Hand-over after the visit to the integrator who equips plants for aircraft interior parts.

They need a mould carrier press: two platens hold the halves of a mould, tilt towards the operators for loading, then close and press. Ten a year, each for a customer's cell. They add fence, light curtain and desk, and wire them to our stop circuit.

- Platens 2200 x 1500 mm, 400 kN net on the mould.
- The moulds exist: 680 to 800 mm high when shut, upper half 3000 kg, lower half 3500 kg, centres of gravity 170 mm off the platens. They are held by M20 nuts to DIN 508 in 22 mm slots from the front and rear edges. Upper slots: six at 350 mm pitch. Lower slots: 350 and 875 mm each side of the middle.
- A shut mould rolls on from the plant's trolley, 865 mm above the floor, on tracks 1174 mm apart. The trolley has two 20 mm docking pins, 1050 mm apart and 60 mm below the tracks. Its feet reach 300 mm in under the platen.
- Loading tilt: upper at least 65°, lower at least 24°. Level opening at least 1500 mm.
- From loading position to full force in 15 s.
- People lean in under the upper half. It mustn't come down if power or any one drive part fails. A shut mould stays shut without power.
- Room: 3.7 m wide, 2.2 m deep, 3.9 m high. Floor: 12.5 t without mould.
- 400 V, 32 A; air at 6 bar; dry hall, IP20. No oil may reach the panels.
- Price aim: 300,000 euros.

We have the usual machine builder's shop: turning, welding, sheet metal, paint, and mills for pieces up to about 1.5 m, with a light router for larger plates. Foundries, forges, gear cutters, moulders, a large boring mill by the hour, and catalogue houses for electric, pneumatic and hydraulic drives are all within reach.

---

**What the loads ask**

Three loads matter. Pressing asks 400 kN on the mould. Lifting the upper platen (3.0 t), its mould half (3.0 t) and the slides (0.6 t) asks 6.6 t x 9.81 = 65 kN. Tilting turns heavy halves about pivots that can't lie in their centres of gravity. The platen and slide masses are estimates. A fourth case is easily missed: a shut mould of 6.5 t rolls on over the front edge and tries to tip the lower platen.

**Keeping the pressing force out of the lift**

The obvious press pulls the upper platen down with its lift screws. Less the 65 kN of weight, that would ask 168 kN of each screw, above the 160 kN of a 63 mm screw, and in all five times the drives' rated 68 kN. Four hydraulic cylinders of about 85 mm bore at 200 bar would press easily, but they bring oil beside the panels.

So I split the tasks. Electric screws move the upper platen, bolts lock it to the lower one, and air presses over a short stroke. Four cushions of 500 mm bore under the lower table give 4 x 0.196 m² x 0.6 MPa = 471 kN. Table and lower mould weigh about 5.6 t, or 55 kN, which leaves 416 kN. The force closes through mould, upper platen, slew drives, slides, bolts, jaws and lower cradle. Screws and columns aren't in its path.

I lift the upper platen, not the lower. The lower one with its mould weighs about 7.4 t, or 73 kN, and would leave the trolley's height.

**Locks that fit every mould**

The cushions lift only 20 mm, yet mould heights differ by 120 mm. A 75 mm bolt under each slide therefore has 14 ring grooves at 15 mm pitch. Two jaws of four teeth close on it from front and rear. The pitch is less than the stroke, so every mould from 665 to 830 mm is pressed.

The grooved core of 63 mm carries half of the 416 kN: 208 kN / 3117 mm² = 67 MPa. The bolt's 48 mm waist is preloaded to 300 kN, 166 MPa, so its shoulder stays shut under load. Each jaw floats on a button on its air cylinder's rod, and so the cylinder takes no side load.

**Lift**

Each side has a 28 N m servo motor, a 3:1 planetary gearbox, a 32 to 48 tooth belt and a 63 x 20 ball screw. Together: 2 x 28 x 4.5 x 2π / 0.02 m x 0.86 = 68 kN, at 220 mm/s. The screws hang from their upper bearings, so the weight pulls them straight.

One size 45 roller rail a side guides the slide on two carriages 310 mm apart. The screw stands about 240 mm outboard of the pivot load, which puts 32.5 x 240 / 310 = 25 kN on each carriage. The 100 mm between screw and pivot in depth adds 10 kN sideways. The rating is 92 kN.

A cross shaft could tie the sides together, but it would have to go round the platens, with angle gears at both ends. The drives keep step electronically instead.

**Nothing may fall on the operator**

A belt can break, so the motor brakes aren't enough. Each screw has its own 200 N m brake at its foot, against 32.5 kN x 20 / 2π = 103 N m. At the top, a spring-driven 40 mm peg enters each slide; its shear stress is 32.5 kN / 1250 mm² = 26 MPa. The guard may open only with both pegs in.

Two more pegs of the same kind hold the level cradle while a mould rolls on. I estimate 36 kN m there, or 54 kN on each peg at 336 mm from the pivot. The tilt drive must first settle the cradle on them, through about 0.6 mm of play, or its gears would take the load.

**Two tilts, two drives**

The upper mould asks 3000 x 9.81 x 0.32 m x sin 75° = 9.1 kN m; with the platen I estimate 10.7. Each slide carries a sealed slew drive that is gear and bearing in one. The pair gives 2 x 15 x 720 x 0.62 = 13.4 kN m. In a pressing each ring sees 208 kN and at most 208 x 0.13 m = 27 kN m, against 700 kN and 50 kN m. If one drive fails, the other's brake holds 24 x 720 = 17 kN m.

The lower platen asks about 16.9 kN m at 27°. Here a module 6 gear sector on each side multiplies a 60:1 worm gearbox by 152/18. With the lift's motor again, the pair gives 19 kN m. Plain spherical bearings of 80 mm bore carry the cradle.

The tilts are 75° and 27°. At 27° the lower face's front edge still stands 430 mm above the floor.

**A frame that leans out of the way**

The tilting upper platen sweeps a radius of about 775 mm. A cross beam straight above the columns would have to stand over that, at about 3500 mm. I lean the column heads back by 38° and put the beam behind the platen. The fixed frame then ends at 3290 mm, and the platen's terminal box passes the beam by almost 90 mm.

The 50 mm base plate is cut back to 390 mm in front of the columns' front faces, which leaves the trolley's feet their room.

**Welded, and slotted without a slot cutter**

At ten a year, castings of this size don't repay their patterns. Frame, cradle and platens are welded from S355 plate and stock tube, stress-relieved, and milled only at their seats. The hired boring mill is kept for cradle and frame, where both rail seats are cut in one setting.

Our own mills don't take a platen, and T-slots cut from solid would add hired hours. Each slot is therefore a 22 mm slot in a 20 mm face plate over a 38 mm slot in a 60 mm plate, closed by a welded floor. The face plates are ground to 19.7 mm. Covers are laser-cut and folded sheet; pins, bearing housings and pegs are turned.

**Cables, hoses and air**

The cabinet stands behind the right column. Cables cross in a tube on the base and along the top beam, climb inside the columns and hang in loops to the slides. One cable and one hose go on through the hollow left pivot. The valve island sits under the cradle, so only one hose and one multicore cross the lower pivot. Check valves keep the cushions filled without power, and the lock valves stay as they are.

**Assembly and service**

The welded frame gets its rails and tilt gearboxes first. The finished cradle is craned in and pinned, then come slides, screws and belts, then the upper platen, and last the cables and covers. Sector and nut-arm dowels are reamed at assembly. With the slides pegged and the screw brake off, a new belt passes up over the screw's end.

**Check against the brief**

- Platens: both 2200 x 1500, met. Left round, the end plates' lobes would overlap the upper face's edge by 5 mm, and a face cut to pass between them would be 2 mm short. So the lobes are cut flat, 1 mm clear of the face. The cable trunking beside it passes the slides' lower stop lugs by 3 mm as drawn; if welding takes that up, the lugs must be ground back.
- 400 kN: 416 kN at a full 6 bar. It needs 5.8 bar at the cushions, after the losses in regulator and valve; to be tested. If less arrives, it needs larger cushions or a booster.
- Mould heights (665 to 830 mm), slots (six at 350 mm pitch above, 350 and 875 mm from the middle below), trolley height (715 + 150 = 865 mm), tracks (2 x 587 = 1174 mm) and room for its feet (they end 450 mm in front of the columns, the base plate at 390 mm): met.
- Docking: the centres agree. Without play the 20 mm pins would jam, so the holes are bored to 22 mm. The spacing may then be 2 mm out: 1.2 mm for the trolley's pins, if they keep to ISO 2768-m, and 0.8 mm for our blocks, which are set by gauge within the play of their screws. It costs up to 1 mm in centring the trolley; the fit is to be tested.
- Tilt 75° and 27° for 65° and 24°, opening 1720 mm for 1500 mm: met.
- 15 s: 3.0 + 0.3 + 4.7 + 1 + 2 = 11 s without ramps and without building up pressure. About 110 l of free air must pass one 12 mm hose; whether that fits into the cushions' 2 s and what the ramps leave of the other 4 s has to be worked out, then tested.
- Upper half held: met at the top, where people reach in; missed in mid-travel. There the brakes hold it, but not against a broken screw or nut, so the guard must stay shut. Before release each slide also needs a catcher of its own that stops and holds it if screw or nut breaks, which adds to the price. Its place beside the screw, the drop before it grips and the force that this puts on slide and column have to be worked out; the model doesn't have it.
- Mould shut without power: by check valves; leakage to be tested. As air leaks, the table sinks and the mould opens, so the buyer must say how long it has to hold.
- Room: about 3.28 m wide, 1.93 m deep and 3.51 m high, within 3.7, 2.2 and 3.9 m, met.
- Mass: 11 t by estimate, for 12.5 t, met; to be weighed.
- Supply: lifting takes 65 kN x 0.22 m/s / 0.86 = 17 kW at the motors' shafts, about 27 A with losses, met at steady speed; the peak in speeding up is to be tested, and the ramps made longer if it passes 32 A. IP20: met, as the cabinet's vents are 10 mm at most.
- Oil: no hydraulics, and sealed gearboxes; their seals are to be tested.
- Stop circuit: fence, light curtain and desk join at the cabinet's inlet; the guards act on the safety relay together with our three stop buttons. Its performance level is still to be calculated.
- Price: not costed; before release it must be, catchers included. Stock sections, four equal servo motors, catalogue drives and two-plate slots serve it.

Weak spots: the lift's rated force is only 5% above its load, which rests on estimated masses; if these pass 68 / 9.81 = 6.9 t, it needs stronger motors. The lower tilt's peak of 28 kN m would put 1660 N m on worm gearboxes rated at 1200, so the drives limit it to 20 kN m, or 1185 N m on each; that leaves 3.1 kN m above the load for speeding up. The upper platen should bend about 0.4 mm under full force, still to be measured.

design.py (build123d, millimetres) builds the pieces and their assembly, and ends with product, the parts list, where each made piece names the folder of its shop programs. Its other words: bodies: what moves as one, the first standing still; joins: how the copies of a body hold; joints: a tree, each at 0 in the pose drawn; stops: copies that meet at the end of a range; couples: gears, screws, belts and cables; cables: drawn only; order: each copy with the way it comes from, and how far; show: about six seconds of the product at work; carries: the load of its use; yearly: how many are made in a year; spec: the ratings, loads, sizes and flows of such a product; drives: what moves each axis; tools: tool points with their payload; tolerances: datums, sizes and fits that matter, by piece. Part 1 of 5:

FILE: design.py
"""Electric mould carrier press with two tilting platens: 2200 x 1500, 400 kN."""
import math
from collections import defaultdict, namedtuple

from build123d import *


# ---------------------------------------------------------------- axes
LOWER_TILT, UPPER_TILT, STROKE, CLAMP_STROKE, LOCK_STROKE = 27, 75, 1040, 20, 50
TILT_OVERRUN, LIFT_OVERRUN = 1, 5  # from a working position on to its stop
LOWER_Y, LOWER_Z, UPPER_Z = 170, 715, 2735  # the two pivots
PIVOT_DEPTH = 150  # from a platen's face to its pivot
GROUND = 0.3  # taken off the platens' faces and the sectors' sides
FACED = 5  # milled off a seat after welding and stress relief
SHEET, SHEET_R = 2, 2  # hoods, lids and guards
STOUT, STOUT_R = 3, 4  # tall covers, apron and cabinet
TIGHT = 0.08  # on the diameter of bushes and shoes that are pressed in

# ---------------------------------------------------------------- frame
FOOT, FOOT_H = 200, 80
BASE_X, BASE_FRONT, BASE_REAR, BASE_T = 1550, -700, 900, 50
WAIST_FRONT, WAIST_REAR, WAIST_R = -390, 590, 200
BASE_TOP = FOOT_H + BASE_T
FEET = [(s * (BASE_X - FOOT / 2), y) for s in (-1, 1) for y in (BASE_FRONT + FOOT / 2, BASE_REAR - FOOT / 2)] + [(0, WAIST_FRONT + 120), (0, WAIST_REAR - 120)]
MAIN_TUBE, HEAD_TUBE, CROSS_TUBE = (150, 250, 16, 24), (150, 200, 10, 20), (120, 120, 8, 16)  # width, depth, wall, corner
RAIL_SEAT, COLUMN_IN = 1380, 1385
COLUMN_X = COLUMN_IN + MAIN_TUBE[0] / 2
COLUMN_OUT, COLUMN_Y, COLUMN_REAR, COLUMN_TOP = COLUMN_X + MAIN_TUBE[0] / 2, MAIN_TUBE[1] / 2, MAIN_TUBE[1], 2680
BEAM_W, BEAM_TOP = 180, 190
BEAM_X = COLUMN_OUT - BEAM_W
BEAM_FRONT, BEAM_NOSE, BEAM_KNEE, BEAM_SEAT, BEAM_REAR = -470, 20, -230, 365, 775
BEAM_CLAMPS = [(60, BEAM_W / 2), (190, BEAM_W / 2)]  # holes that hold it on the mill
DUCT_Y, DUCT_Z, DUCT_EXIT, DUCT_HOLE = 320, BASE_TOP + CROSS_TUBE[1] / 2, 1120, 80
RESISTOR_AT, RESISTOR_SIZE, RESISTOR_PITCH = (750, 480), (108, 420, 50), 436
CRANK, HEAD_L, HEAD_CAP_T = 38, 690, 8
TOP_BEAM_AT, HEAD_CABLE_AT, HEAD_HOLE = (18, 615), (-62, 595), 32  # across and along a column's head
STRAP_T, STRAP_W, STRAP_Y, STRAP_Z, STRAP_L = 35, 45, 26, 2600, 590
BATTEN_T, BATTEN_W, BATTEN_TOP, FRAME_EARTH = 40, 70, 1080, (285, 692)
STAND_T, STAND_TOP, STAND_FRONT, STAND_NECK, STAND_CAP_H = 15, 1530, 5, 300, 70
STAND_OUTLINE = [(STAND_FRONT, BASE_TOP), (705, BASE_TOP), (655, 430), (400, 1190), (320, 1235), (STAND_NECK, 1260), (STAND_NECK, STAND_TOP), (STAND_FRONT, STAND_TOP)]
STAND_ROWS = [260 + 190 * k for k in range(5)]
STAND_ON_COLUMN, STAND_ON_BATTEN = [(110, z) for z in STAND_ROWS], [(290, z) for z in STAND_ROWS]
STAND_ON_BEAM = [(y, 160) for y in (470, 640)]
AIR_UNIT_SCREWS, CABINET_SCREWS = [(360, 770), (510, 770)], [(360, 1150), (360, 870), (470, 830)]  # on the left, and on the right
CABLE_X, CABLE_IN_Z, CABLE_FRONT_Z, CABLE_HOLE = 1455, 480, 966, 66  # ways through a column
LOOP_Z, MOTOR_LOOP_X, AIR_LOOP_X, BOX_LOOP_X = 2060, 1424, 1460, 1496  # glands of the cables that hang to the slides
LOOP_GLANDS = {-1: [MOTOR_LOOP_X, AIR_LOOP_X, BOX_LOOP_X], 1: [MOTOR_LOOP_X]}
ENTRY_D, ENTRY_PITCH = 20, 1.5  # thread of glands and elbows, EN 60423
SIGHT_HOLE, SIGHT_D = (100, 1870), 32
COLUMN_COVER_TOP, COLUMN_COVER_SLOT, COLUMN_COVER_SCREWS = 2420, (100, 2220, 14, 300), [(y, z) for y in (40, 210) for z in (1560, 2390)]
STOP_BUTTON_Z, HOOD_BUTTON_AT, STOP_BUTTON_PITCH = 1400, (-460, 1190), 100  # behind the right column, and beside each hood
PEG_VALVES_X, PEG_VALVES_Z, PEG_VALVES_SIZE, PEG_VALVES_PITCH, PEG_VALVES_HOLE = 1470, 690, (80, 100, 50), 120, 56  # on a column's front

# ---------------------------------------------------------------- lift
RAIL_Y, RAIL_W, RAIL_H, RAIL_PITCH, GUIDE_H = 50, 45, 38, 105, 60  # profile rail size 45
CARRIAGE_L, CARRIAGE_W, CARRIAGE_Z = 170, 86, (2130, 2440)
CARRIAGE_HOLES = [(a, b) for a in (-30, 30) for b in (-40, 40)]
RAIL_LOW, RAIL_TOP = 975, 2555
RAIL_SCREWS = [RAIL_LOW + 55 + RAIL_PITCH * k for k in range(15)]
PAD_W, PAD_T, PAD_Y, PAD_LOW = 60, 10, 55, 800  # the flat bar under a rail
STOP_W, STOP_L, STOP_T, STOP_PITCH, STOP_SEAT = 45, 64, 35, 32, 18
LEVEL_STOP_Z = 810
DRIVE_X, SCREW_Y, BELT_SPAN = 1470, -100, 419.5
MOTOR_Y = SCREW_Y - BELT_SPAN
SCREW_D, SCREW_LEAD, JOURNAL, DRIVE_END = 63, 20, 50, 40
THRUST_Z, HANGER_LOW, HANGER_T, SHELF_TOP, SHELF_T = 2375, 2350, 65, 1105, 20
HANGER_CLAMPS = [(-95, 0), (30, -82), (30, 82)]  # holes that hold it on the mill
BRAKE_TOP, BRAKE_D, BRAKE_H, BRAKE_BOLT, BRAKE_HUB, BRAKE_PLATE_T = 905, 160, 85, 50, 80, 20
LIFT_BUFFERS, LIFT_BUFFER_D, LIFT_BUFFER_H = [(-84, -50), (-84, 50)], 40, 30  # about the screw's axis
BUFFER_POST_GAP, BUFFER_POST_TOE, BUFFER_POST_HEEL = 4, 52, (14, 10)  # room round the steady housing, width at the front, and reach round the column's corner
TENSION, JACK_SIZE = 4, (40, 24, 15)  # the gearbox slides so far each way, pushed by a screw in a lug
BELT_SWITCH_AT, SWITCH_D, SWITCH_L = (52, -320), 12, 70
BRACKET_IN, BRACKET_OUT = -112, 74  # from the screw's axis
THRUST_D, THRUST_H, THRUST_R = 140, 54, 56.5
STEADY_D, STEADY_H, STEADY_LIP, STEADY_R, STEADY_SEAT = 136, 30, 4, 55, 15
STEADY_FLOAT = 1  # each way, so that the thrust bearing alone locates the screw
BALL_BEARING = (50, 80, 16)  # 6010
NUT_Z, NUT_D, NUT_L, NUT_FLANGE, NUT_FLANGE_T, NUT_R = 2205, 95, 130, 135, 20, 57.5
ARM_W, ARM_H = 140, 110
ARM_SCREWS, ARM_DOWELS = [(a, b) for a in (-45, 45) for b in (22, 88)], [(0, 25), (0, 85)]
PULLEY_Z, PULLEY_L, BELT_W, BELT_PITCH, SCREW_TEETH, MOTOR_TEETH = 1022, 56, 50, 8, 48, 32
WASHER_D, WASHER_T = 75, 12
PLANET_W, PLANET_L, PLANET_RATIO, PLANET_PILOT, PLANET_BOLT = 142, 220, 3, 130, 58
MOTOR_W, MOTOR_L, MOTOR_BOLT, MOTOR_FLANGE, MOTOR_PILOT, MOTOR_SHAFT = 190, 400, 76, 16, 180, 32  # flange IEC 60072 FF215
CIRCLIPS = {80: (2.5, 83.5, 7), 120: (4, 124, 9.7)}  # DIN 472 by bore: thickness, groove, width of the ring
KEYS = {32: (10, 8, 45, 5), 40: (12, 8, 45, 5), 60: (18, 11, 100, 7)}  # DIN 6885 A by shaft: width, height, length, depth in the shaft

# ---------------------------------------------------------------- pegs that hold the raised slides and the level cradle
PEG_D, PEG_L, PEG_NECK, PEG_NECK_L, PEG_STROKE = 40, 77, 18, 10, 25
PEG_FLANGE, PEG_FLANGE_T, PEG_FLAT, PEG_BODY, PEG_BODY_L, PEG_BOLT, PEG_SEAT = 120, 44, 55, 70, 50, 33, 30
LIFT_PEG_AT, LEVEL_PEG_AT, PEG_BRACKET = (160, 1980), (-110, 530), (185, 140, 50)
AirCylinder = namedtuple("AirCylinder", "bore stroke width length bolt hole rod projection stud stud_length")  # ISO 21287
LOCK_AIR, PEG_AIR = AirCylinder(50, LOCK_STROKE, 65.5, 95, 23.25, 6.8, 16, 8, 12, 22), AirCylinder(32, PEG_STROKE, 47, 69, 16.25, 5.1, 12, 7, 10, 19)
ROD_PITCH = 1.25

# ---------------------------------------------------------------- covers and hoods
COVER_IN, COVER_OUT, COVER_FRONT, COVER_LOW, COVER_TOP = 1355, 1555, -205, 195, 2458
COVER_NOTCH = (1543, 950, 1120)  # to x, from z, to z
COVER_SCREW_X, STAY_T, STAY_Z = (-85, 50), 15, (290, 440)
COVER_VENTS, COVER_VENT_D = [(1500, 316 + 46 * k) for k in range(4)], 18
HOOD_W, NECK_W, HOOD_FRONT, HOOD_STEP, HOOD_REAR, HOOD_LIP = 220, 170, -645, -400, -208, 28
HOOD_LOW, HOOD_TOP, HOOD_PLATE = 990, 1970, 12
HOOD_H, HOOD_MIDDLE = HOOD_TOP - HOOD_LOW, (HOOD_LOW + HOOD_TOP) / 2
HOOD_SCREWS = [(HOOD_W / 2, -598), (HOOD_W / 2, -440), (NECK_W / 2, -240)]
HOOD_FRONT_SCREWS, VENT_D, VENT_Y = (-70, 70), 180, -515
FAN_W, FAN_H, FAN_BOLT = 200, 60, 85
POSTS, POST_D, POST_WALL = [(a, b) for a in (-88, 88) for b in (-570, -470)], 20, 4
HOOD_CABLE_AT, HOOD_CABLE_D = (-72, -428), 32  # outside the belt's loop
BELT_GUARD_L, BELT_GUARD_SCREWS = 190, [(-99, -60), (-99, 60)]  # about the screw's axis
GEAR_GUARD_X, GEAR_GUARD_Y, GEAR_GUARD_Z, GEAR_GUARD_H, GEAR_GUARD_SCREWS = 1240, (420, 650, 700), 372, 474, [(680, 148), (680, 176)]
PINION_HOOD, PINION_HOOD_LIP, PINION_HOOD_W = 69, 47, 100  # from the pinion's axis to each wall
HOOD_RAIL, HOOD_RAIL_L, HOOD_RAIL_Z = (35, 20, 2, 3), 205, (-195, -115, 115, 195)
LEG_TUBE, LEG_X, LEG_Y, SHOE_H = (100, 50, 4, 8), 1455, -510, 36
LEG_HOLE_Z = (495, 585)
LAMP_W, LAMP_D, LAMP_LOW, LAMP_TOP = 70, 58, 920, 1985

# ---------------------------------------------------------------- slides and upper tilt
SLIDE_OUT, SLIDE_IN, SLIDE_T, SLIDE_D, SLIDE_LOW, SLIDE_TOP = RAIL_SEAT - GUIDE_H, 1202, 45, 400, 1930, 2845
SLIDE_FOOT, SLIDE_RIB, SLIDE_LID_TOP, SLIDE_LID_SCREWS = 100, 15, 2548, (2070, 2290, 2510)
FOOT_OUT, SLEW_SEAT_LOW = 1338, 2550
LOCK_X, BOLT_D, BOLT_L = 1260, 75, 545
BOLT_STUD, BOLT_STUD_L, WAIST_D, WAIST_L, WAIST_FILLET, BOLT_FLATS, FLATS_Z, FLATS_L = 56, 95, 48, 35, 4, 65, -35, 40
GROOVE_FROM, GROOVES, GROOVE_PITCH, GROOVE_W, GROOVE_D, GROOVE_FILLET = 277, 14, 15, 9, 63, 2  # rings for the jaws: moulds of 665 to 830
TILT_POST_D, TILT_POST_L = 50, 62  # stops of the upper tilt
LEVEL_LUG, OPEN_LUG = (1140, UPPER_Z + 35, UPPER_Z + 110), (1173, 2130, 2230)  # to x, from z, to z
SLEW_T, SLEW_R, SLEW_WHEEL, WORM_R, WORM_UP, WORM_IN = 100, 180, 168, 45, 214, 42
BARREL_R, BARREL_END, STAGE_L, HEAD_MOTOR_L = 100, 165, 55, 200
SLEW_RATIO, STAGE_RATIO, PILOT_D = 72, 10, 80
TRUNNION_D, TRUNNION_PILOT, TRUNNION_SOCKET = 270, 25, 35
CENTRE_PIN_L, CENTRE_FLANGE, CENTRE_FLANGE_T, CENTRE_PIN_R, AXIS_BORE = 112, 130, 12, 53, 25
CLIPS, CLIP_LANE, CLIP_LUG, CLIP_H = {1: 170, -1: 140}, 6, 16, 7  # y of the clips above and below the left pivot

# ---------------------------------------------------------------- platens
PLATEN_W, PLATEN_D, FACE_T, TABLE_T = 2200, 1500, 20, 60
PLATEN_T = FACE_T + TABLE_T
SLOT_W, SLOT_UNDER, SLOT_L, SLOT_PITCH = 22, 38, 390, 350  # DIN 650 size 22, formed by two plates because no mill takes a platen
SLOT_CHAMBER, SLOT_FLOOR_T, CHAMBER_L = 18, 25, SLOT_L + 8
UPPER_SLOTS = [SLOT_PITCH * (k - 2.5) for k in range(6)]
LOWER_SLOTS = [SLOT_PITCH * k for k in (-2.5, -1, 1, 2.5)]
STRIP_X, STRIP_W, SEAM = 587, 240, 3
CENTRE_W = 2 * (STRIP_X - STRIP_W / 2 - SEAM)
WING_X = STRIP_X + STRIP_W / 2 + SEAM
CENTRE_SCREWS = [(x, y) for x in (-100, 100) for y in (-560, -475)]
CENTRE_BACK_SCREWS = [(x, y) for x in (-420, 420) for y in (-690, 0, 690)] + [(0, 690), (0, 100)]
STRIP_SCREWS = [(-22, -505), (22, -540), (-22, -70), (22, -160), (-22, 280), (22, 200), (-22, 530)]
WING_SCREWS = [(980, y) for y in (530, 275, 130, -70, -300, -430)] + [(955, -555), (1035, -570), (1035, -485)]
UPPER_SCREWS = [(s * x, y) for s in (-1, 1) for x, y in ((950, -480), (950, -280), (950, -80), (950, 510), (553, -280), (553, -80), (285, 20))]
UPPER_BACK_SCREWS = [(SLOT_PITCH * k, y) for k in range(-2, 3) for y in (-620, 620)]
KEY_POCKETS = [(s * 632 + a, y) for s in (-1, 1) for a in (-22, 22) for y in (-325, 355)]
CROSS_SLOT_Y, CROSS_SLOT_FROM, CROSS_SLOT_W = 95, 540, 16
COUPLER_X, SENSOR_X, ELBOW_AT, ELBOW_TURN, FITTING_PITCH = 690, 1030, (910, 140), 50, 60
UPPER_TUBE_Y, END_T, RIM_T, RIM_TOP, RIB_T, RIB_X = 300, 30, 15, 240, 15, 260
FRAME_TOP = PLATEN_T + MAIN_TUBE[1]
DOUBLER_T, BACK_W, BACK_T, BACK_Z = 50, 1500, 25, 280  # plates that close the frame to a box
HOSE_BRACKET, HOSE_BRACKET_HOLES = (790, 1090, 345), [(860 + 50 * k, 305) for k in range(4)]  # from x, to x, to z
RIM_WINDOWS, RIM_HOLES = [(-855, 175, 390, 72), (560, 192, 380, 38)], [(-590, 185, 44), (205, 180, 50), (-180, 185, 22), (-60, 185, 22)]
TRUNK, TRUNK_L, TRUNK_PITCH, TRUNK_ENTRY, TRUNK_HOLE = (70, 80, 3, 4), 570, 520, 130, 30  # black cable trunking
TRUNK_Y, RIM_TRUNKS, RIM_TRUNK_Z = 460, (-810, 570), 175
BOX_X, BOX_Y, BOX_Z, BOX_SIZE, BOX_LUGS = -825, -415, 420, (610, 430, 170), (235, 230)

# ---------------------------------------------------------------- cradle, clamp and locks
CUSHION_D, CUSHION_BORE, CUSHION_H, CUSHION_Y, CUSHION_BOLT, CUSHION_PORT = 550, 500, 40, 380, 186, 150
DECK_TOP, DECK_T, DECK_Y = -PLATEN_T - CUSHION_H, 25, PLATEN_D / 2 + 3
DECK_LOW = DECK_TOP - DECK_T
CRADLE_LOW = DECK_LOW - MAIN_TUBE[1]
CHEEK_T, CHEEK_GAP, CHEEK_TOP, CHEEK_END, CHEEK_FLAT = 25, 100, -40, -155, 465
CHEEK_IN, CHEEK_OUT = LOCK_X - CHEEK_GAP / 2 - CHEEK_T, LOCK_X + CHEEK_GAP / 2 + CHEEK_T
LOCK_BLOCK_L, LOCK_HOLE, BEAM_END_T, BEAM_LID_T = 150, 80, 20, 10
BEAM_WEB_Y = 278  # keeps a side beam from twisting under the lock's pull
SKIRT_W, SKIRT_T, SKIRT_LOW, SKIRT_TOP = 2220, 10, -200, -3
APRON_W, APRON_REAR, APRON_Z, APRON_RIM, APRON_CHEEK_T = 2170, 1110, -42, 14, 5
APRON_SCREWS = [(400 * k - 1000, -70) for k in range(6)]
APRON_HOLE = 7  # ISO 273 coarse, for the long row
DOCK_X, DOCK_Z, DOCK_SIZE, DOCK_PITCH, DOCK_SEAT, DOCK_HOLE = 525, -60, (84, 45, 25), 44, 15, 22  # for pins of 20
BUFFERS, PLUG_AT, PLUG_PITCH = [(-525, -125), (-230, -125), (945, -85)], (1045, -110), 104
SKIRT_SPOTS = [(-105, -130), (80, -20)]
GUIDES, GUIDE_D, GUIDE_HEAD, GUIDE_HEAD_H, GUIDE_STUD, GUIDE_STUD_L = [(x, y) for x in (-750, 750) for y in (-660, 660)], 50, 75, 24, 36, 54
BUSH_D, BUSH_L, BUSH_FLANGE, BUSH_FLANGE_T, BUSH_R, BUSH_SLOT = 74, 80, 128, 20, 52, 54
GUIDE_L = CUSHION_H + DECK_T + BUSH_FLANGE_T + CLAMP_STROKE
PIVOT_BEARING = (80, 120, 55, 45)  # GE 80: bore, outside, inner and outer width
HOUSING_D, HOUSING_FLANGE, HOUSING_IN, HOUSING_OUT, HOUSING_R, HOUSING_SEAT = 146, 196, 46, 22, 86, 11
PIN_SHOULDER, PIN_D, SLEEVE_D, SLEEVE_X, SLEEVE_SCREW = CHEEK_OUT + 16, 90, 112, 1361, 9
PIN_SET = 2  # room to centre the cradle between the columns
MODULE, SECTOR_TEETH, PINION_TEETH, BACKLASH, SECTOR_T, MESH_ANGLE = 6, 152, 18, 0.2, 50 - 2 * GROUND, -38
GEAR_SPAN = MODULE * (SECTOR_TEETH + PINION_TEETH) / 2
PINION_Y, PINION_Z = LOWER_Y + GEAR_SPAN * math.cos(math.radians(MESH_ANGLE)), LOWER_Z + GEAR_SPAN * math.sin(math.radians(MESH_ANGLE))
SECTOR_FIRST, SECTOR_LAST = -30, -13  # teeth, counted from the level
SECTOR_SCREWS, SECTOR_DOWELS = [(165, -150), (165, -212), (275, -170), (290, -212)], [(155, -181), (315, -185)]
PINION_W, PINION_SHAFT, PINION_COLLAR, PINION_FILLET, PINION_X = 60, 60, 75, 2.5, 1255
GEARBOX_X, GEARBOX_W, GEARBOX_WORM, GEARBOX_FLANGE, GEARBOX_RATIO = 1432, 160, 125, 160, 60
GEARBOX_FOOT, GEARBOX_FEET = (154, 396), [(a, b) for a in (-52, 52) for b in (-180, 180)]
LOCK_Z, LOCK_SOLE, LOCK_SIZE, LOCK_GAP, LOCK_DEPTH, ROD_DROP = -253, 25, (98, 290, 70), 244, 51.4, 33
LOCK_SCREWS = [(a, b * (LOCK_SIZE[1] + LOCK_GAP) / 4) for a in (-37, 37) for b in (-1, 1)]
JAW_SIZE, JAW_TEETH, JAW_BORE, JAW_RECESS = (98, 70, 51), 4, 67, 77
BUTTON_D, BUTTON_L, BUTTON_HEAD_D, BUTTON_HEAD_T = 20, 38, 30, 12
BOLT_SENSOR_Y, BOLT_SENSOR_SIZE, BOLT_SENSOR_PITCH = -58, (30, 30, 20), 46
ISLAND_AT, ISLAND_PITCH, TABLE_SWITCH_AT, TABLE_SWITCH_REACH = (0, 40), 280, (-60, -120), DECK_T + CUSHION_H - 3

# ---------------------------------------------------------------- cabinet
CABINET_IN, CABINET_FRONT, CABINET_REAR, CABINET_LOW, CABINET_TOP, CABINET_LIP = 1345, 328, 997, 720, 1230, 28
FLANGE_T, FLANGE_LOW, FLANGE_TOP = 10, 575, 410  # the fixed part of its outer side ends at these y; behind them is the lid
CABINET_OUT = COLUMN_OUT - FLANGE_T
CABINET_LID_SCREWS = [(y, CABINET_LOW + 19) for y in (595, 780, 965)] + [(y, CABINET_TOP - 19) for y in (445, 705, 965)]
ENTRY_HOLE = 90
ENTRIES = {  # middle in the cabinet's floor, and x, y and diameter of each cable
    "Signal entry": ((1445, 385), {"left fan": (1428, 360, 6), "left lamp": (1428, 371, 6), "island": (1428, 385, 10), "left pegs": (1428, 400, 10), "box": (1443, 355, 10), "stop": (1443, 368, 6),
                                   "right fan": (1443, 379, 6), "right lamp": (1443, 390, 6), "earth": (1460, 365, 5), "right pegs": (1473, 385, 10)}),
    "Head entry": ((1435, 705), {"right head": (1458, 695, 13), "left head": (1458, 715, 13)}),
    "Lift entry": ((1435, 815), {"right lift": (1458, 815, 16), "left lift": (1412, 815, 16), "resistor": (1412, 838, 8)}),
    "Tilt entry": ((1435, 925), {"right tilt": (1458, 925, 16), "left tilt": (1412, 925, 16)}),
}
PANEL_T, PANEL_SCREWS = 6, [(y, z) for y in (760, 970) for z in (850, 1185)] + [(445, 1185), (555, 850)]
PANEL_X = CABINET_IN + STOUT + PANEL_T
MODULES = {  # width, height, depth, and the places on the mounting plate
    "Servo drive": ((100, 280, 145), [(705, 1030), (815, 1030), (925, 1030)]),
    "Power supply": ((60, 110, 120), [(505, 1120)]),
    "Safety relay": ((45, 100, 115), [(545, 975)]),
    "Branch breaker": ((36, 100, 80), [(590, 975)]),
    "Contactor": ((50, 90, 110), [(565, 1120), (620, 1120)]),
    "IO station": ((80, 80, 125), [(608, 810)]),
    "Earth bar": ((20, 80, 30), [(630, 975)]),
}
BOARD_AT, BOARD_SIZE, BOARD_HOLES, BOARD_POST = (725, 795), (100, 70, 1.6), [(a, b) for a in (-45, 45) for b in (-30, 30)], 10
BOARD_TERMINALS = [(x, -29) for x in (-32, 4, 18, 32)] + [(13 * (k - 2.5), 29) for k in range(6)]  # supply, feedback, station, valve; four jaws, two bolts
INLET_Z, SWITCH_Z, INLET_PITCH, INLET_HOLE = 772, 870, 80, 44
CABINET_FAN_Z, CABINET_FAN_PITCH, CABINET_VENTS = 1124, 166, [(1390 + 18 * i, 448 + 18 * k) for i in range(6) for k in range(12)]
CLINCH_HOLE, CABINET_EARTH, LID_EARTH, TAG_T, TAG_L, TOOTHED_T = 6.4, (1508, 1000), (636, 890), 1, 20, 1.8

# ================================================================ holes and common features
PITCH = {3: 0.5, 4: 0.7, 5: 0.8, 6: 1, 8: 1.25, 10: 1.5, 12: 1.75, 16: 2, 20: 2.5, 24: 3, 32: 1.5, 36: 3, 56: 4}
CLEAR = {3: 3.4, 5: 5.5, 6: 6.6, 8: 9, 10: 11, 12: 13.5, 16: 17.5, 20: 22}
COUNTERBORE = {8: 15, 10: 18, 16: 26}
UP, DOWN, RIGHT, LEFT, REAR, FRONT = (0, 0, 1), (0, 0, -1), (1, 0, 0), (-1, 0, 0), (0, 1, 0), (0, -1, 0)
ON, UNDER = (Align.CENTER, Align.CENTER, Align.MIN), (Align.CENTER, Align.CENTER, Align.MAX)
Holes = namedtuple("Holes", "points along d depth tap thread pitch sink ream", defaults=(0, 0, 0, 0, False))


def level(points, z):
    return [(x, y, z) for x, y in points]


def polar(radius, angle):
    return radius * math.cos(math.radians(angle)), radius * math.sin(math.radians(angle))


def swung(u, v, angle):
    return polar(math.hypot(u, v), math.degrees(math.atan2(v, u)) + angle)


def circle_of(radius, angles, centre=(0, 0)):
    return [(centre[0] + polar(radius, a)[0], centre[1] + polar(radius, a)[1]) for a in angles]


def square_of(half, centre=(0, 0)):
    return [(centre[0] + a, centre[1] + b) for a in (-half, half) for b in (-half, half)]


def tapped(points, along, size, thread, fine=0):
    """Threads of that depth, drilled three pitches deeper."""
    pitch = fine or PITCH[size]
    return Holes(points, along, size - pitch, thread + 3 * pitch, size, thread, pitch)


def tapped_through(points, along, size, wall, fine=0):
    return tapped(points, along, size, wall + 2 * (fine or PITCH[size]), fine)


def relief_d(size):
    """DIN 76 undercut behind an outside thread."""
    return round(size - 1.46 * PITCH[size], 1)


def clearance(points, along, size, wall):
    return Holes(points, along, CLEAR[size], wall + 1)


def countersunk(points, along, wall):
    """For ISO 10642 M12."""
    return Holes(points, along, CLEAR[12], wall + 1, sink=26.9)


def drill(table):
    """Cuts a table of holes into the part that is being built."""
    for row in table:
        mouths = [Plane(origin=p, z_dir=row.along).location for p in row.points]
        with Locations(*mouths):
            Cylinder(row.d / 2, row.depth, align=ON, mode=Mode.SUBTRACT)
            if row.tap:
                Cylinder(row.tap / 2, row.thread, align=ON, mode=Mode.SUBTRACT)
            if row.sink:
                Cone(row.sink / 2, 0, row.sink / 2, align=ON, mode=Mode.SUBTRACT)
            with Locations((0, 0, row.depth)):
                Cone(row.d / 2, 0, 0.3 * row.d, align=ON, mode=Mode.SUBTRACT)


def round_step(d, z0, z1, at=((0, 0),), mode=Mode.ADD):
    with Locations(*level(at, z0)):
        Cylinder(d / 2, z1 - z0, align=ON, mode=mode)


def bore(d, z0, z1, at=((0, 0),)):
    round_step(d, z0, z1, at, Mode.SUBTRACT)


def pad(w, h, z0, z1, r=0, at=((0, 0),), mode=Mode.ADD):
    with BuildSketch(Plane.XY.offset(z0), mode=Mode.PRIVATE) as outline:
        with Locations(*at):
            RectangleRounded(w, h, r) if r else Rectangle(w, h)
    extrude(outline.sketch, z1 - z0, mode=mode)


def pocket(w, h, z0, z1, r=0, at=((0, 0),)):
    pad(w, h, z0, z1, r, at, Mode.SUBTRACT)


def plate(corners, thickness):
    with BuildSketch(mode=Mode.PRIVATE) as outline:
        Polygon(*corners, align=None)
    extrude(outline.sketch, thickness, dir=UP)


def between(x0, x1, y0, y1):
    return [(x0, y0), (x1, y0), (x1, y1), (x0, y1)]


def hollow_section(tube, z0, z1):
    w, h, wall, r = tube
    pad(w, h, z0, z1, r)
    pocket(w - 2 * wall, h - 2 * wall, z0, z1, r - wall)


def turned(profile):
    """Revolves (diameter, z) corners about z."""
    with BuildSketch(Plane.XZ, mode=Mode.PRIVATE) as half:
        Polygon(*[(d / 2, z) for d, z in profile], align=None)
    revolve(half.sketch, Axis.Z)


def folded(line, thickness, radius, z0, z1):
    """Sheet bent along z; the line is the middle of its thickness."""
    with BuildSketch(Plane.XY.offset(z0), mode=Mode.PRIVATE) as section:
        with BuildLine():
            FilletPolyline(*line, radius=radius + thickness / 2)
        trace(line_width=thickness)
    extrude(section.sketch, z1 - z0, dir=UP)


def ring_grooves(d, width, radius, starts):
    """Grooves down to diameter d, with rounded roots."""
    with BuildSketch(Plane.XZ, mode=Mode.PRIVATE) as section:
        with Locations(*[(d / 2, z) for z in starts]):
            RectangleRounded(20, width, radius, align=Align.MIN)
    revolve(section.sketch, Axis.Z, mode=Mode.SUBTRACT)


def slot(length, width, z0, z1, at=((0, 0),), rotation=0):
    with BuildSketch(Plane.XY.offset(z0), mode=Mode.PRIVATE) as outline:
        with Locations(*at):
            SlotOverall(length, width, rotation=rotation)
    extrude(outline.sketch, z1 - z0, mode=Mode.SUBTRACT)


def shaft_keyway(shaft, z):
    w, h, length, depth = KEYS[shaft]
    with BuildSketch(Plane.YZ.offset(shaft / 2 - depth), mode=Mode.PRIVATE) as keyway:
        with Locations((0, z)):
            SlotOverall(length, w, rotation=90)
    extrude(keyway.sketch, h, mode=Mode.SUBTRACT)


def keyed_bore(shaft, z0, z1):
    w, h, length, depth = KEYS[shaft]
    reach = shaft / 2 - depth + h + 0.3
    bore(shaft + 0.02, z0, z1)
    pocket(reach, w + 0.02, z0, z1, at=[(reach / 2, 0)])


def circlip_groove(seat, z):
    """Its diameter, and its two flanks."""
    thickness, groove, width = CIRCLIPS[seat]
    return groove, z, z + thickness + 0.15


def circlip(seat):
    thickness, groove, width = CIRCLIPS[seat]
    lugs = [(a * 9, width - groove / 2) for a in (-1, 1)]
    with BuildPart() as part:
        round_step(groove, 0, thickness)
        bore(groove - 1.6 * width, 0, thickness, [(0, -0.2 * width)])
        round_step(8, 0, thickness, lugs)
        pocket(11, groove, 0, thickness, at=[(0, -groove / 2)])
        bore(3, 0, thickness, lugs)
    return part.part


def edge_slots(places, width, length, thickness):
    pocket(width, 2 * length, 0, thickness, width / 2 - 1, [(x, s * PLATEN_D / 2) for x in places for s in (-1, 1)])


def tooth_gaps(teeth, numbers, z0, z1):
    """Involute gaps of 20 degrees; tooth 0 points along x, and gap n follows tooth n."""
    pitch_r, angle = MODULE * teeth / 2, math.radians(20)
    base, root, tip = pitch_r * math.cos(angle), pitch_r - 1.25 * MODULE, pitch_r + 1.1 * MODULE

    def half(r):
        a = math.acos(min(base / r, 1))
        return math.degrees((math.pi * MODULE / 2 + BACKLASH) / (2 * pitch_r) - math.tan(angle) + angle + math.tan(a) - a)

    def fillet_point(run):
        """On the curve that the hob's corner leaves at the root."""
        corner = (math.pi * MODULE / 2 + BACKLASH) / 2 - 1.25 * MODULE * math.tan(angle) - 0.12 * MODULE + run / 22  # less its rounding
        return math.hypot(root, run), math.degrees(math.atan(run / root) - (run - corner) / pitch_r)

    foot = [fillet_point(k * MODULE * 0.65) for k in range(4)] + [(base, half(base))] if base > root else [(root, half(root))]
    radii = [max(base, root) + (tip - max(base, root)) * (k / 6) ** 1.5 for k in range(7)]
    with BuildSketch(mode=Mode.PRIVATE) as gap:
        with BuildLine():
            for s in (-1, 1):
                Spline(*[polar(r, s * half(r)) for r in radii])
                if base > root:
                    Spline(*[polar(r, s * a) for r, a in foot])
            ThreePointArc(polar(root, -foot[0][1]), (root, 0), polar(root, foot[0][1]))
            Polyline(polar(tip, -half(tip)), (tip + MODULE, 0), polar(tip, half(tip)))
        make_face()
    with BuildSketch(Plane.XY.offset(z0), mode=Mode.PRIVATE) as gaps:
        with Locations(*[Rot(0, 0, (n + 0.5) * 360 / teeth) for n in numbers]):
            add(gap.sketch)
    extrude(gaps.sketch, z1 - z0, dir=UP, mode=Mode.SUBTRACT)


# ================================================================ frame
RESISTOR_SCREWS = [(RESISTOR_AT[0] + a * RESISTOR_PITCH / 2, RESISTOR_AT[1]) for a in (-1, 1)]
BASE_PLATE_HOLES = [clearance(level(FEET, BASE_T), DOWN, 20, BASE_T), tapped(level(RESISTOR_SCREWS, BASE_T), DOWN, 6, 14)]


def make_base_plate():
    with BuildPart() as part:
        plate(between(-BASE_X, BASE_X, BASE_FRONT, BASE_REAR), BASE_T)
        pocket(2 * (BASE_X - FOOT), 1000, 0, BASE_T, WAIST_R, [(0, WAIST_FRONT - 500), (0, WAIST_REAR + 500)])
        drill(BASE_PLATE_HOLES)
    return part.part


GEARBOX_SEAT = BEAM_TOP - FACED


def base_beam_holes(s):
    across = lambda x: x - BEAM_X if s > 0 else COLUMN_OUT - x
    return [clearance([(y, BEAM_TOP, x) for y, x in BEAM_CLAMPS], FRONT, 8, BEAM_TOP - BASE_TOP),
            tapped(level(STAND_ON_BEAM, across(COLUMN_OUT)), (0, 0, -s), 12, 22),
            tapped(level(GEAR_GUARD_SCREWS, across(BEAM_X)), (0, 0, s), 6, 14),
            tapped([(PINION_Y + b, GEARBOX_SEAT, across(GEARBOX_X + a)) for a, b in GEARBOX_FEET], FRONT, 16, 30)]


def base_beam(s):
    with BuildPart() as part:
        plate([(BEAM_FRONT, BASE_TOP), (BEAM_REAR, BASE_TOP), (BEAM_REAR, GEARBOX_SEAT), (BEAM_SEAT, GEARBOX_SEAT), (BEAM_SEAT, BEAM_TOP), (BEAM_KNEE, BEAM_TOP), (BEAM_FRONT, BASE_TOP + BEAM_NOSE)], BEAM_W)
        drill(base_beam_holes(s))
    return part.part


def make_base_beam_left():
    return base_beam(-1)


def make_base_beam_right():
    return base_beam(1)


CROSS_DUCT_HOLES = [Holes([(0, CROSS_TUBE[1] / 2, 0)], FRONT, DUCT_HOLE, 12),
                    Holes([(CROSS_TUBE[0] / 2, 0, -DUCT_EXIT)], LEFT, DUCT_HOLE, 12)]


def make_cross_duct():
    with BuildPart() as part:
        hollow_section(CROSS_TUBE, -BEAM_X, BEAM_X)
        drill(CROSS_DUCT_HOLES)
    return part.part


PEG_SCREWS = square_of(PEG_BOLT)
PEG_VALVES_SCREWS = [(PEG_VALVES_X, PEG_VALVES_Z + a * PEG_VALVES_PITCH / 2) for a in (-1, 1)]
LEVEL_STOP_SCREWS = [LEVEL_STOP_Z + (STOP_L + a * STOP_PITCH) / 2 for a in (-1, 1)]


def column_holes(s):
    w, d, wall, r = MAIN_TUBE
    inner = lambda spots: [(-s * w / 2, y - COLUMN_Y, z) for y, z in spots]
    outer = lambda spots: [(s * w / 2, y - COLUMN_Y, z) for y, z in spots]
    front = lambda spots: [(s * (x - COLUMN_X), -d / 2, z) for x, z in spots]
    rear = lambda spots: [(s * (x - COLUMN_X), d / 2, z) for x, z in spots]
    outward, inward = (s, 0, 0), (-s, 0, 0)
    table = [Holes(inner([(LOWER_Y, LOWER_Z)]), outward, SLEEVE_D, w + 1),
             tapped_through(rear([(x, LOOP_Z) for x in LOOP_GLANDS[s]]), FRONT, ENTRY_D, wall, ENTRY_PITCH),
             Holes(rear([(CABLE_X, CABLE_IN_Z)]), FRONT, CABLE_HOLE, wall + 2),
             Holes(front([(CABLE_X, CABLE_FRONT_Z)]), REAR, CABLE_HOLE, wall + 2),
             Holes(front([(PEG_VALVES_X, PEG_VALVES_Z)]), REAR, PEG_VALVES_HOLE, wall + 2),
             tapped_through(front(PEG_VALVES_SCREWS), REAR, 6, wall),
             tapped_through(outer([SIGHT_HOLE]), inward, SIGHT_D, wall),
             tapped_through(outer(COLUMN_COVER_SCREWS), inward, 6, wall),
             tapped_through(inner([(RAIL_Y, z) for z in RAIL_SCREWS]), outward, 12, wall),
             tapped_through(inner([(RAIL_Y, z) for z in LEVEL_STOP_SCREWS]), outward, 16, wall),
             Holes(inner([LIFT_PEG_AT]), outward, PEG_BODY, wall + 2),
             tapped_through(inner(square_of(PEG_BOLT, LIFT_PEG_AT)), outward, 10, wall),
             tapped_through(outer(STAND_ON_COLUMN), inward, 12, wall)]
    if s > 0:
        table += [Holes(rear([(COLUMN_X, STOP_BUTTON_Z)]), FRONT, ENTRY_D, wall + 2),
                  tapped_through(rear([(COLUMN_X, STOP_BUTTON_Z + a * STOP_BUTTON_PITCH / 2) for a in (-1, 1)]), FRONT, 5, wall)]
    return table


def column(s):
    with BuildPart() as part:
        hollow_section(MAIN_TUBE, BEAM_TOP, COLUMN_TOP)
        drill(column_holes(s))
    return part.part


def make_column_left():
    return column(-1)


def make_column_right():
    return column(1)


PAD_SEAT, PAD_SHOULDER = COLUMN_IN - RAIL_SEAT, RAIL_Y + RAIL_W / 2


def rail_pad_holes(s):
    return [tapped_through([(-s * PAD_SEAT, RAIL_Y, z) for z in rows], (s, 0, 0), size, PAD_SEAT) for size, rows in ((12, RAIL_SCREWS), (16, LEVEL_STOP_SCREWS))]


def rail_pad(s):
    """Seat and shoulder of both rails are milled in one setting of the welded frame; x = 0 lies on the column."""
    with BuildPart() as part:
        pad(PAD_T, PAD_W, PAD_LOW, RAIL_TOP, at=[(-s * PAD_T / 2, PAD_Y)])
        pocket(2 * (PAD_T - PAD_SEAT), 2 * PAD_SHOULDER, PAD_LOW, RAIL_TOP, at=[(-s * PAD_T, 0)])
        drill(rail_pad_holes(s))
    return part.part


def make_rail_pad_left():
    return rail_pad(-1)


def make_rail_pad_right():
    return rail_pad(1)


def make_column_cover():
    y, z, w, h = COLUMN_COVER_SLOT
    with BuildPart() as part:
        plate(between(STAND_FRONT, COLUMN_REAR, STAND_TOP + 2, COLUMN_COVER_TOP), STOUT)
        pocket(w, h, 0, STOUT, 5, [(y, z)])
        bore(SIGHT_D + 10, 0, STOUT, [SIGHT_HOLE])
        bore(CLEAR[6], 0, STOUT, COLUMN_COVER_SCREWS)
    return part.part


def column_head_holes(s):
    return [Holes([(-s * HEAD_TUBE[0] / 2, *HEAD_CABLE_AT)], (s, 0, 0), HEAD_HOLE, HEAD_TUBE[2] + 2)]


def column_head(s):
    with BuildPart() as part:
        hollow_section(HEAD_TUBE, -HEAD_TUBE[1], HEAD_L)
        split(bisect_by=Plane.XY.rotated((CRANK, 0, 0)))
        drill(column_head_holes(s))
    return part.part


def make_column_head_left():
    return column_head(-1)


def make_column_head_right():
    return column_head(1)


def make_head_cap():
    with BuildPart() as part:
        pad(HEAD_TUBE[0] - 10, HEAD_TUBE[1] - 10, 0, HEAD_CAP_T, HEAD_TUBE[3] - 5)
    return part.part


TOP_BEAM_L = 2 * COLUMN_X - HEAD_TUBE[0]
TOP_BEAM_HOLES = [Holes([(CROSS_TUBE[0] / 2, 0, 0)], LEFT, 8, 10)]  # vent for welding


def make_top_beam():
    with BuildPart() as part:
        hollow_section(CROSS_TUBE, -TOP_BEAM_L / 2, TOP_BEAM_L / 2)
        drill(TOP_BEAM_HOLES)
    return part.part


def make_head_strap():
    along, across = Vector(*polar(1, 90 - CRANK)), Vector(*polar(1, -CRANK))
    knee = Vector(STRAP_Y, COLUMN_TOP)
    tip = knee + along * STRAP_L
    inner_knee = (STRAP_Y + STRAP_W, COLUMN_TOP - STRAP_W * math.tan(math.radians(CRANK / 2)))
    with BuildPart() as part:
        plate([(STRAP_Y, STRAP_Z), (STRAP_Y + STRAP_W, STRAP_Z), inner_knee, tip + across * STRAP_W, tip, knee], STRAP_T)
    return part.part


BATTEN_HOLES = [tapped_through(level(STAND_ON_BATTEN, BATTEN_T), DOWN, 12, BATTEN_T), tapped([(*FRAME_EARTH, 0)], UP, 5, 10)]


def make_batten():
    with BuildPart() as part:
        plate(between(COLUMN_REAR, COLUMN_REAR + BATTEN_W, BEAM_TOP, BATTEN_TOP), BATTEN_T)
        drill(BATTEN_HOLES)
    return part.part


STAND_SCREWS = STAND_ON_COLUMN + STAND_ON_BATTEN + STAND_ON_BEAM
STAND_PLATE_HOLES = [clearance(level(STAND_SCREWS, STAND_T), DOWN, 12, STAND_T), tapped_through(level(AIR_UNIT_SCREWS, STAND_T), DOWN, 10, STAND_T),
                     clearance(level(CABINET_SCREWS, STAND_T), DOWN, 10, STAND_T)]


def make_stand_plate():
    with BuildPart() as part:
        plate(STAND_OUTLINE, STAND_T)
        drill(STAND_PLATE_HOLES)
    return part.part


def make_stand_cap():
    with BuildPart() as part:
        plate(between(STAND_FRONT, STAND_NECK, STAND_TOP - STAND_CAP_H, STAND_TOP), STAND_T)
    return part.part


COVER_BACK = COVER_FRONT + STOUT
THRUST_SCREWS, STEADY_SCREWS = circle_of(THRUST_R, range(60, 360, 60)), circle_of(STEADY_R, (60, 120, 240, 300))
SCREW_SLOT = SCREW_D + 5
ARM_Z = NUT_Z + NUT_FLANGE_T
THRUST_SEAT, BUFFER_SEAT = THRUST_Z - HANGER_LOW, ARM_Z + ARM_H + LIFT_OVERRUN + LIFT_BUFFER_H - HANGER_LOW
THRUST_BORE, BUFFER_POCKET = THRUST_D + 0.1, LIFT_BUFFER_D + 6


def about_screw(spots, s=1):
    return [(s * x, SCREW_Y + y) for x, y in spots]


def screw_slot(width, thickness, s=1):
    """The ball screw enters it from the outer side."""
    pocket(200 + width, width, 0, thickness, width / 2 - 1, [(s * 100, SCREW_Y)])


def screw_hanger_holes(s):
    return [clearance(level(about_screw(HANGER_CLAMPS, s), 0), UP, 8, HANGER_T),
            tapped_through(level(about_screw(THRUST_SCREWS, s), THRUST_SEAT), DOWN, 10, THRUST_SEAT),
            tapped(level(about_screw(LIFT_BUFFERS, s), BUFFER_SEAT), UP, 8, 20),
            tapped([(s * x, COVER_BACK, HANGER_T / 2) for x in COVER_SCREW_X], REAR, 6, 14)]


def screw_hanger_blank(s):
    with BuildPart() as part:
        plate(between(*sorted((s * BRACKET_IN, s * BRACKET_OUT)), COVER_BACK, 0), HANGER_T)
        screw_slot(SCREW_SLOT, HANGER_T, s)
    return part.part


def screw_hanger(s):
    """The thrust bearing's seat is bored after welding, true to the rail."""
    with BuildPart() as part:
        add(screw_hanger_blank(s))
        bore(THRUST_BORE, THRUST_SEAT, HANGER_T, [(0, SCREW_Y)])
        bore(BUFFER_POCKET, 0, BUFFER_SEAT, about_screw(LIFT_BUFFERS, s))
        drill(screw_hanger_holes(s))
    return part.part


def make_screw_hanger_left():
    return screw_hanger(-1)


def make_screw_hanger_right():
    return screw_hanger(1)


PLANET_SCREWS, PLANET_SLOT = square_of(PLANET_BOLT, (0, MOTOR_Y)), CLEAR[12] + 2 * TENSION
DRIVE_SHELF_HOLES = [tapped_through(level(about_screw(STEADY_SCREWS), SHELF_T), DOWN, 8, SHELF_T),
                     tapped_through(level(about_screw(BELT_GUARD_SCREWS), SHELF_T), DOWN, 6, SHELF_T),
                     tapped_through(level(POSTS, SHELF_T), DOWN, 10, SHELF_T),
                     tapped_through([(*BELT_SWITCH_AT, SHELF_T)], DOWN, SWITCH_D, SHELF_T, 1),
                     Holes([(*HOOD_CABLE_AT, SHELF_T)], DOWN, HOOD_CABLE_D, SHELF_T + 1)]


def drive_shelf_blank():
    neck, wide = 70, HOOD_W / 2 - 5
    with BuildPart() as part:
        plate([(BRACKET_IN, 0), (BRACKET_IN, COVER_BACK + 30), (-neck, COVER_BACK), (-neck, HOOD_STEP - 5), (-wide, HOOD_STEP - 5), (-wide, HOOD_FRONT + 8),
               (wide, HOOD_FRONT + 8), (wide, HOOD_STEP - 5), (neck, HOOD_STEP - 5), (neck, 0)], SHELF_T)
        screw_slot(JOURNAL + 6, SHELF_T)
        slot(PLANET_PILOT + 3 + 2 * TENSION, PLANET_PILOT + 3, 0, SHELF_T, [(0, MOTOR_Y)], 90)
    return part.part


def make_drive_shelf():
    with BuildPart() as part:
        add(drive_shelf_blank())
        slot(PLANET_SLOT, CLEAR[12], 0, SHELF_T, PLANET_SCREWS, 90)
        drill(DRIVE_SHELF_HOLES)
    return part.part


JACK_LUG_HOLES = [tapped_through([(0, 0, JACK_SIZE[2])], DOWN, 10, JACK_SIZE[2])]


def make_jack_lug():
    with BuildPart() as part:
        Box(*JACK_SIZE, align=ON)
        drill(JACK_LUG_HOLES)
    return part.part


BUFFER_POST_L = ARM_Z - STROKE - LIFT_OVERRUN - LIFT_BUFFER_H - SHELF_TOP
BUFFER_POST_HOLES = [tapped(level(about_screw(LIFT_BUFFERS), z), way, 8, 20) for z, way in ((BUFFER_POST_L, DOWN), (0, UP))]


def make_buffer_post():
    """It stands on the shelf under both lower buffers, and is welded to the column, which takes their load. The left one is turned over."""
    way, toe, (heel_w, heel_y) = STEADY_D + 2 * BUFFER_POST_GAP, BRACKET_IN + BUFFER_POST_TOE, BUFFER_POST_HEEL
    w, depth, wall, corner = MAIN_TUBE
    front, inner, outer = SCREW_Y - way / 2, COLUMN_IN - DRIVE_X, COLUMN_OUT - DRIVE_X
    with BuildPart() as part:
        plate([(BRACKET_IN, 0), (BRACKET_IN, front), (toe, front), (toe, SCREW_Y), (outer, SCREW_Y), (outer, 0),
               (inner + corner, 0), (inner + corner, heel_y), (inner, heel_y), (inner - heel_w, 0)], BUFFER_POST_L)
        pocket(w, depth, 0, BUFFER_POST_L, corner, [(COLUMN_X - DRIVE_X, COLUMN_Y)])
        screw_slot(way, BUFFER_POST_L)
        drill(BUFFER_POST_HOLES)
    return part.part


def make_lift_buffer():
    with BuildPart() as part:
        round_step(LIFT_BUFFER_D, 0, LIFT_BUFFER_H)
        fillet(part.edges().sort_by(Axis.Z)[-1], 3)
        round_step(8, -16, 0)
    return part.part


BRAKE_SCREWS = square_of(BRAKE_BOLT)
BRAKE_PLATE_HOLES = [tapped_through(level(about_screw(BRAKE_SCREWS), BRAKE_PLATE_T), DOWN, 8, BRAKE_PLATE_T),
                     tapped([(x, COVER_BACK, BRAKE_PLATE_T / 2) for x in COVER_SCREW_X], REAR, 6, 14)]


def brake_plate_blank():
    half = BRAKE_BOLT + 12
    with BuildPart() as part:
        plate([(-half, 0), (-half, COVER_BACK + 30), (BRACKET_IN, COVER_BACK + 30), (BRACKET_IN, COVER_BACK), (half, COVER_BACK), (half, 0)], BRAKE_PLATE_T)
        screw_slot(SCREW_SLOT, BRAKE_PLATE_T)
    return part.part


def make_brake_plate():
    """With the slides on their pegs and the brake off, a new belt passes up through its slot."""
    with BuildPart() as part:
        add(brake_plate_blank())
        drill(BRAKE_PLATE_HOLES)
    return part.part


PEG_BRACKET_HOLES = [Holes([(*LEVEL_PEG_AT, 0)], UP, PEG_BODY, PEG_BRACKET[2] + 1), tapped_through(level(square_of(PEG_BOLT, LEVEL_PEG_AT), 0), UP, 10, PEG_BRACKET[2])]


def make_peg_bracket():
    reach, h, thickness = PEG_BRACKET
    with BuildPart() as part:
        pad(reach, h, 0, thickness, at=[(-reach / 2, LEVEL_PEG_AT[1])])
        drill(PEG_BRACKET_HOLES)
    return part.part


COVER_STAY_HOLES = [tapped([(x, COVER_BACK, STAY_T / 2) for x in COVER_SCREW_X], REAR, 6, 14)]

def make_cover_stay():
    with BuildPart() as part:
        plate([(-55, 0), (BRACKET_IN, COVER_BACK + 30), (BRACKET_IN, COVER_BACK), (BRACKET_OUT, COVER_BACK), (BRACKET_OUT, COVER_BACK + 30), (25, 0)], STAY_T)
        drill(COVER_STAY_HOLES)
    return part.part


STOP_SCREWS = [(0, -STOP_PITCH / 2), (0, STOP_PITCH / 2)]


def make_stop_block():
    with BuildPart() as part:
        Box(STOP_W, STOP_L, STOP_T, align=ON)
        with Locations(*level(STOP_SCREWS, STOP_T)):
            CounterBoreHole(CLEAR[16] / 2, COUNTERBORE[16] / 2, STOP_T - STOP_SEAT)
    return part.part


def make_levelling_mount():
    with BuildPart() as part:
        pad(FOOT, FOOT, 0, FOOT_H, 10)
        chamfer(part.edges().group_by(Axis.Z)[-1], 3)
        bore(20, FOOT_H - 40, FOOT_H)
    return part.part


def make_hole_plug():
    with BuildPart() as part:
        round_step(SIGHT_D + 5, 0, 4)
        round_step(SIGHT_D, -10, 0)
        pocket(22, 2, 1.5, 4)
    return part.part


# ================================================================ air cylinders and pegs
def air_barrel(air):
    """z = 0 is its front face."""
    with BuildPart() as part:
        pad(air.width, air.width, -air.length, 0, 6)
        bore(air.hole, -air.length, 0, square_of(air.bolt))
        bore(air.rod + 0.1, -20, 0)
        bore(air.bore + 0.1, -30 - air.stroke, -18)
    return part.part


def air_rod(air):
    with BuildPart() as part:
        round_step(air.bore, -30 - air.stroke, -18 - air.stroke)
        round_step(air.rod, -18 - air.stroke, air.projection)
        round_step(air.stud, air.projection, air.projection + air.stud_length)
    return part.part


REED_SIZE = (6, 5, 25)


def make_cylinder_switch():
    with BuildPart() as part:
        Box(*REED_SIZE, align=(Align.CENTER, Align.MAX, Align.CENTER))
    return part.part


def proximity_switch(reach):
    """Its lock nut bears on z = 0."""
    with BuildPart() as part:
        round_step(SWITCH_D, -reach, SWITCH_L - reach)
        hexagon(17, 0, 4)
    return part.part


PEG_FLOOR, PEG_SPIGOT = PEG_FLANGE_T - PEG_L - 1, PEG_BODY - 0.2
PEG_HOUSING_OUTSIDE = [(PEG_SPIGOT - 2, -PEG_BODY_L), (PEG_SPIGOT, 1 - PEG_BODY_L), (PEG_SPIGOT, 0), (PEG_FLANGE, 0), (PEG_FLANGE, PEG_FLANGE_T - 1), (PEG_FLANGE - 2, PEG_FLANGE_T)]
PEG_HOUSING_INSIDE = [(PEG_D + 2, PEG_FLANGE_T), (PEG_D, PEG_FLANGE_T - 1), (PEG_D, PEG_FLOOR), (PEG_NECK + 4, PEG_FLOOR), (PEG_NECK + 4, -PEG_BODY_L)]
PEG_HOUSING_HOLES = [tapped(level(square_of(PEG_AIR.bolt), -PEG_BODY_L), UP, 5, 10), Holes([(PEG_SPIGOT / 2, 0, 8 - PEG_BODY_L)], LEFT, 4, PEG_BODY / 2)]  # and a vent


def make_peg_housing():
    """Its flat is the stop for the tilted cradle."""
    with BuildPart() as part:
        turned(PEG_HOUSING_OUTSIDE + PEG_HOUSING_INSIDE)
        pocket(PEG_FLANGE, PEG_FLANGE - 2 * PEG_FLAT, 0, PEG_FLANGE_T, at=[(0, PEG_FLANGE / 2)])
        bore(CLEAR[10], 0, PEG_FLANGE_T, PEG_SCREWS)
        bore(COUNTERBORE[10], PEG_SEAT, PEG_FLANGE_T, PEG_SCREWS)
        drill(PEG_HOUSING_HOLES)
    return part.part


PEG_SHANK, PEG_TIP = PEG_D - 0.1, PEG_NECK_L + PEG_L
PEG_OUTSIDE = [(PEG_NECK - 1, 0), (PEG_NECK, 0.5), (PEG_NECK, PEG_NECK_L), (PEG_SHANK - 2, PEG_NECK_L), (PEG_SHANK, PEG_NECK_L + 1), (PEG_SHANK, PEG_TIP - 2), (PEG_SHANK - 2, PEG_TIP)]
PEG_HOLES = [tapped([(0, 0, 0)], UP, PEG_AIR.stud, PEG_AIR.stud_length + 3, ROD_PITCH), Holes([(a * 11, 0, PEG_TIP) for a in (-1, 1)], DOWN, 4, 5)]  # for a pin spanner


def make_peg():
    with BuildPart() as part:
        turned([(0, 0), *PEG_OUTSIDE, (0, PEG_TIP)])
        drill(PEG_HOLES)
    return part.part


# ================================================================ lower pivot and tilt drive
SLEEVE_L, PIN_L = COLUMN_OUT - SLEEVE_X, COLUMN_OUT - PIN_SHOULDER - PIN_SET
SLEEVE_OUTSIDE = [(SLEEVE_D - 2, 0), (SLEEVE_D - 0.1, 1), (SLEEVE_D - 0.1, SLEEVE_L - 3), (SLEEVE_D - 6, SLEEVE_L)]
SLEEVE_INSIDE = [(PIN_D + 2, SLEEVE_L), (PIN_D, SLEEVE_L - 1), (PIN_D, 0)]  # bored in line through both columns after welding
PIVOT_SLEEVE_HOLES = [tapped_through([(SLEEVE_D / 2, 0, SLEEVE_SCREW)], LEFT, 8, (SLEEVE_D - PIN_D) / 2)]


def make_pivot_sleeve():
    with BuildPart() as part:
        turned(SLEEVE_OUTSIDE + SLEEVE_INSIDE)
        drill(PIVOT_SLEEVE_HOLES)
    return part.part


PIN_JOURNAL, PIN_SHANK = PIVOT_BEARING[0] - 0.02, PIN_D - 0.2
PIN_OUTSIDE = [(PIN_JOURNAL - 2, -PIVOT_BEARING[2]), (PIN_JOURNAL, 1 - PIVOT_BEARING[2]), (PIN_JOURNAL, 0), (PIN_SHANK - 2, 0), (PIN_SHANK, 1), (PIN_SHANK, PIN_L - 1), (PIN_SHANK - 2, PIN_L)]
PIVOT_PIN_HOLES = [tapped([(0, 0, PIN_L)], DOWN, 16, 30)]  # for a puller


def make_pivot_pin():
    with BuildPart() as part:
        turned([(0, -PIVOT_BEARING[2]), *PIN_OUTSIDE, (0, PIN_L)])
        drill(PIVOT_PIN_HOLES)
    return part.part


BEARING_MIDDLE = PIN_SHOULDER - PIVOT_BEARING[2] / 2
HOUSING_FLOOR = BEARING_MIDDLE - PIVOT_BEARING[3] / 2 - CHEEK_OUT
HOUSING_OUTSIDE = [(HOUSING_D - 2.2, -HOUSING_IN), (HOUSING_D - 0.2, 1 - HOUSING_IN), (HOUSING_D - 0.2, 0), (HOUSING_FLANGE, 0), (HOUSING_FLANGE, HOUSING_OUT - 1), (HOUSING_FLANGE - 2, HOUSING_OUT)]
HOUSING_INSIDE = [(PIVOT_BEARING[1] + 2, HOUSING_OUT), (PIVOT_BEARING[1], HOUSING_OUT - 1), (PIVOT_BEARING[1], HOUSING_FLOOR), (108, HOUSING_FLOOR), (108, -HOUSING_IN)]
HOUSING_CLIP = HOUSING_FLOOR + PIVOT_BEARING[3]
HOUSING_SCREWS = circle_of(HOUSING_R, range(0, 360, 60))


def make_pivot_housing():
    with BuildPart() as part:
        turned(HOUSING_OUTSIDE + HOUSING_INSIDE)
        bore(*circlip_groove(PIVOT_BEARING[1], HOUSING_CLIP))
        bore(CLEAR[10], 0, HOUSING_OUT, HOUSING_SCREWS)
        bore(COUNTERBORE[10], HOUSING_SEAT, HOUSING_OUT, HOUSING_SCREWS)
    return part.part


def make_pivot_circlip():
    return circlip(PIVOT_BEARING[1])


def make_pivot_bearing_inner():
    d, outside, wide, narrow = PIVOT_BEARING
    with BuildPart() as part:
        Sphere(52.5)
        Box(outside, outside, wide, mode=Mode.INTERSECT)
        Hole(d / 2)
    return part.part
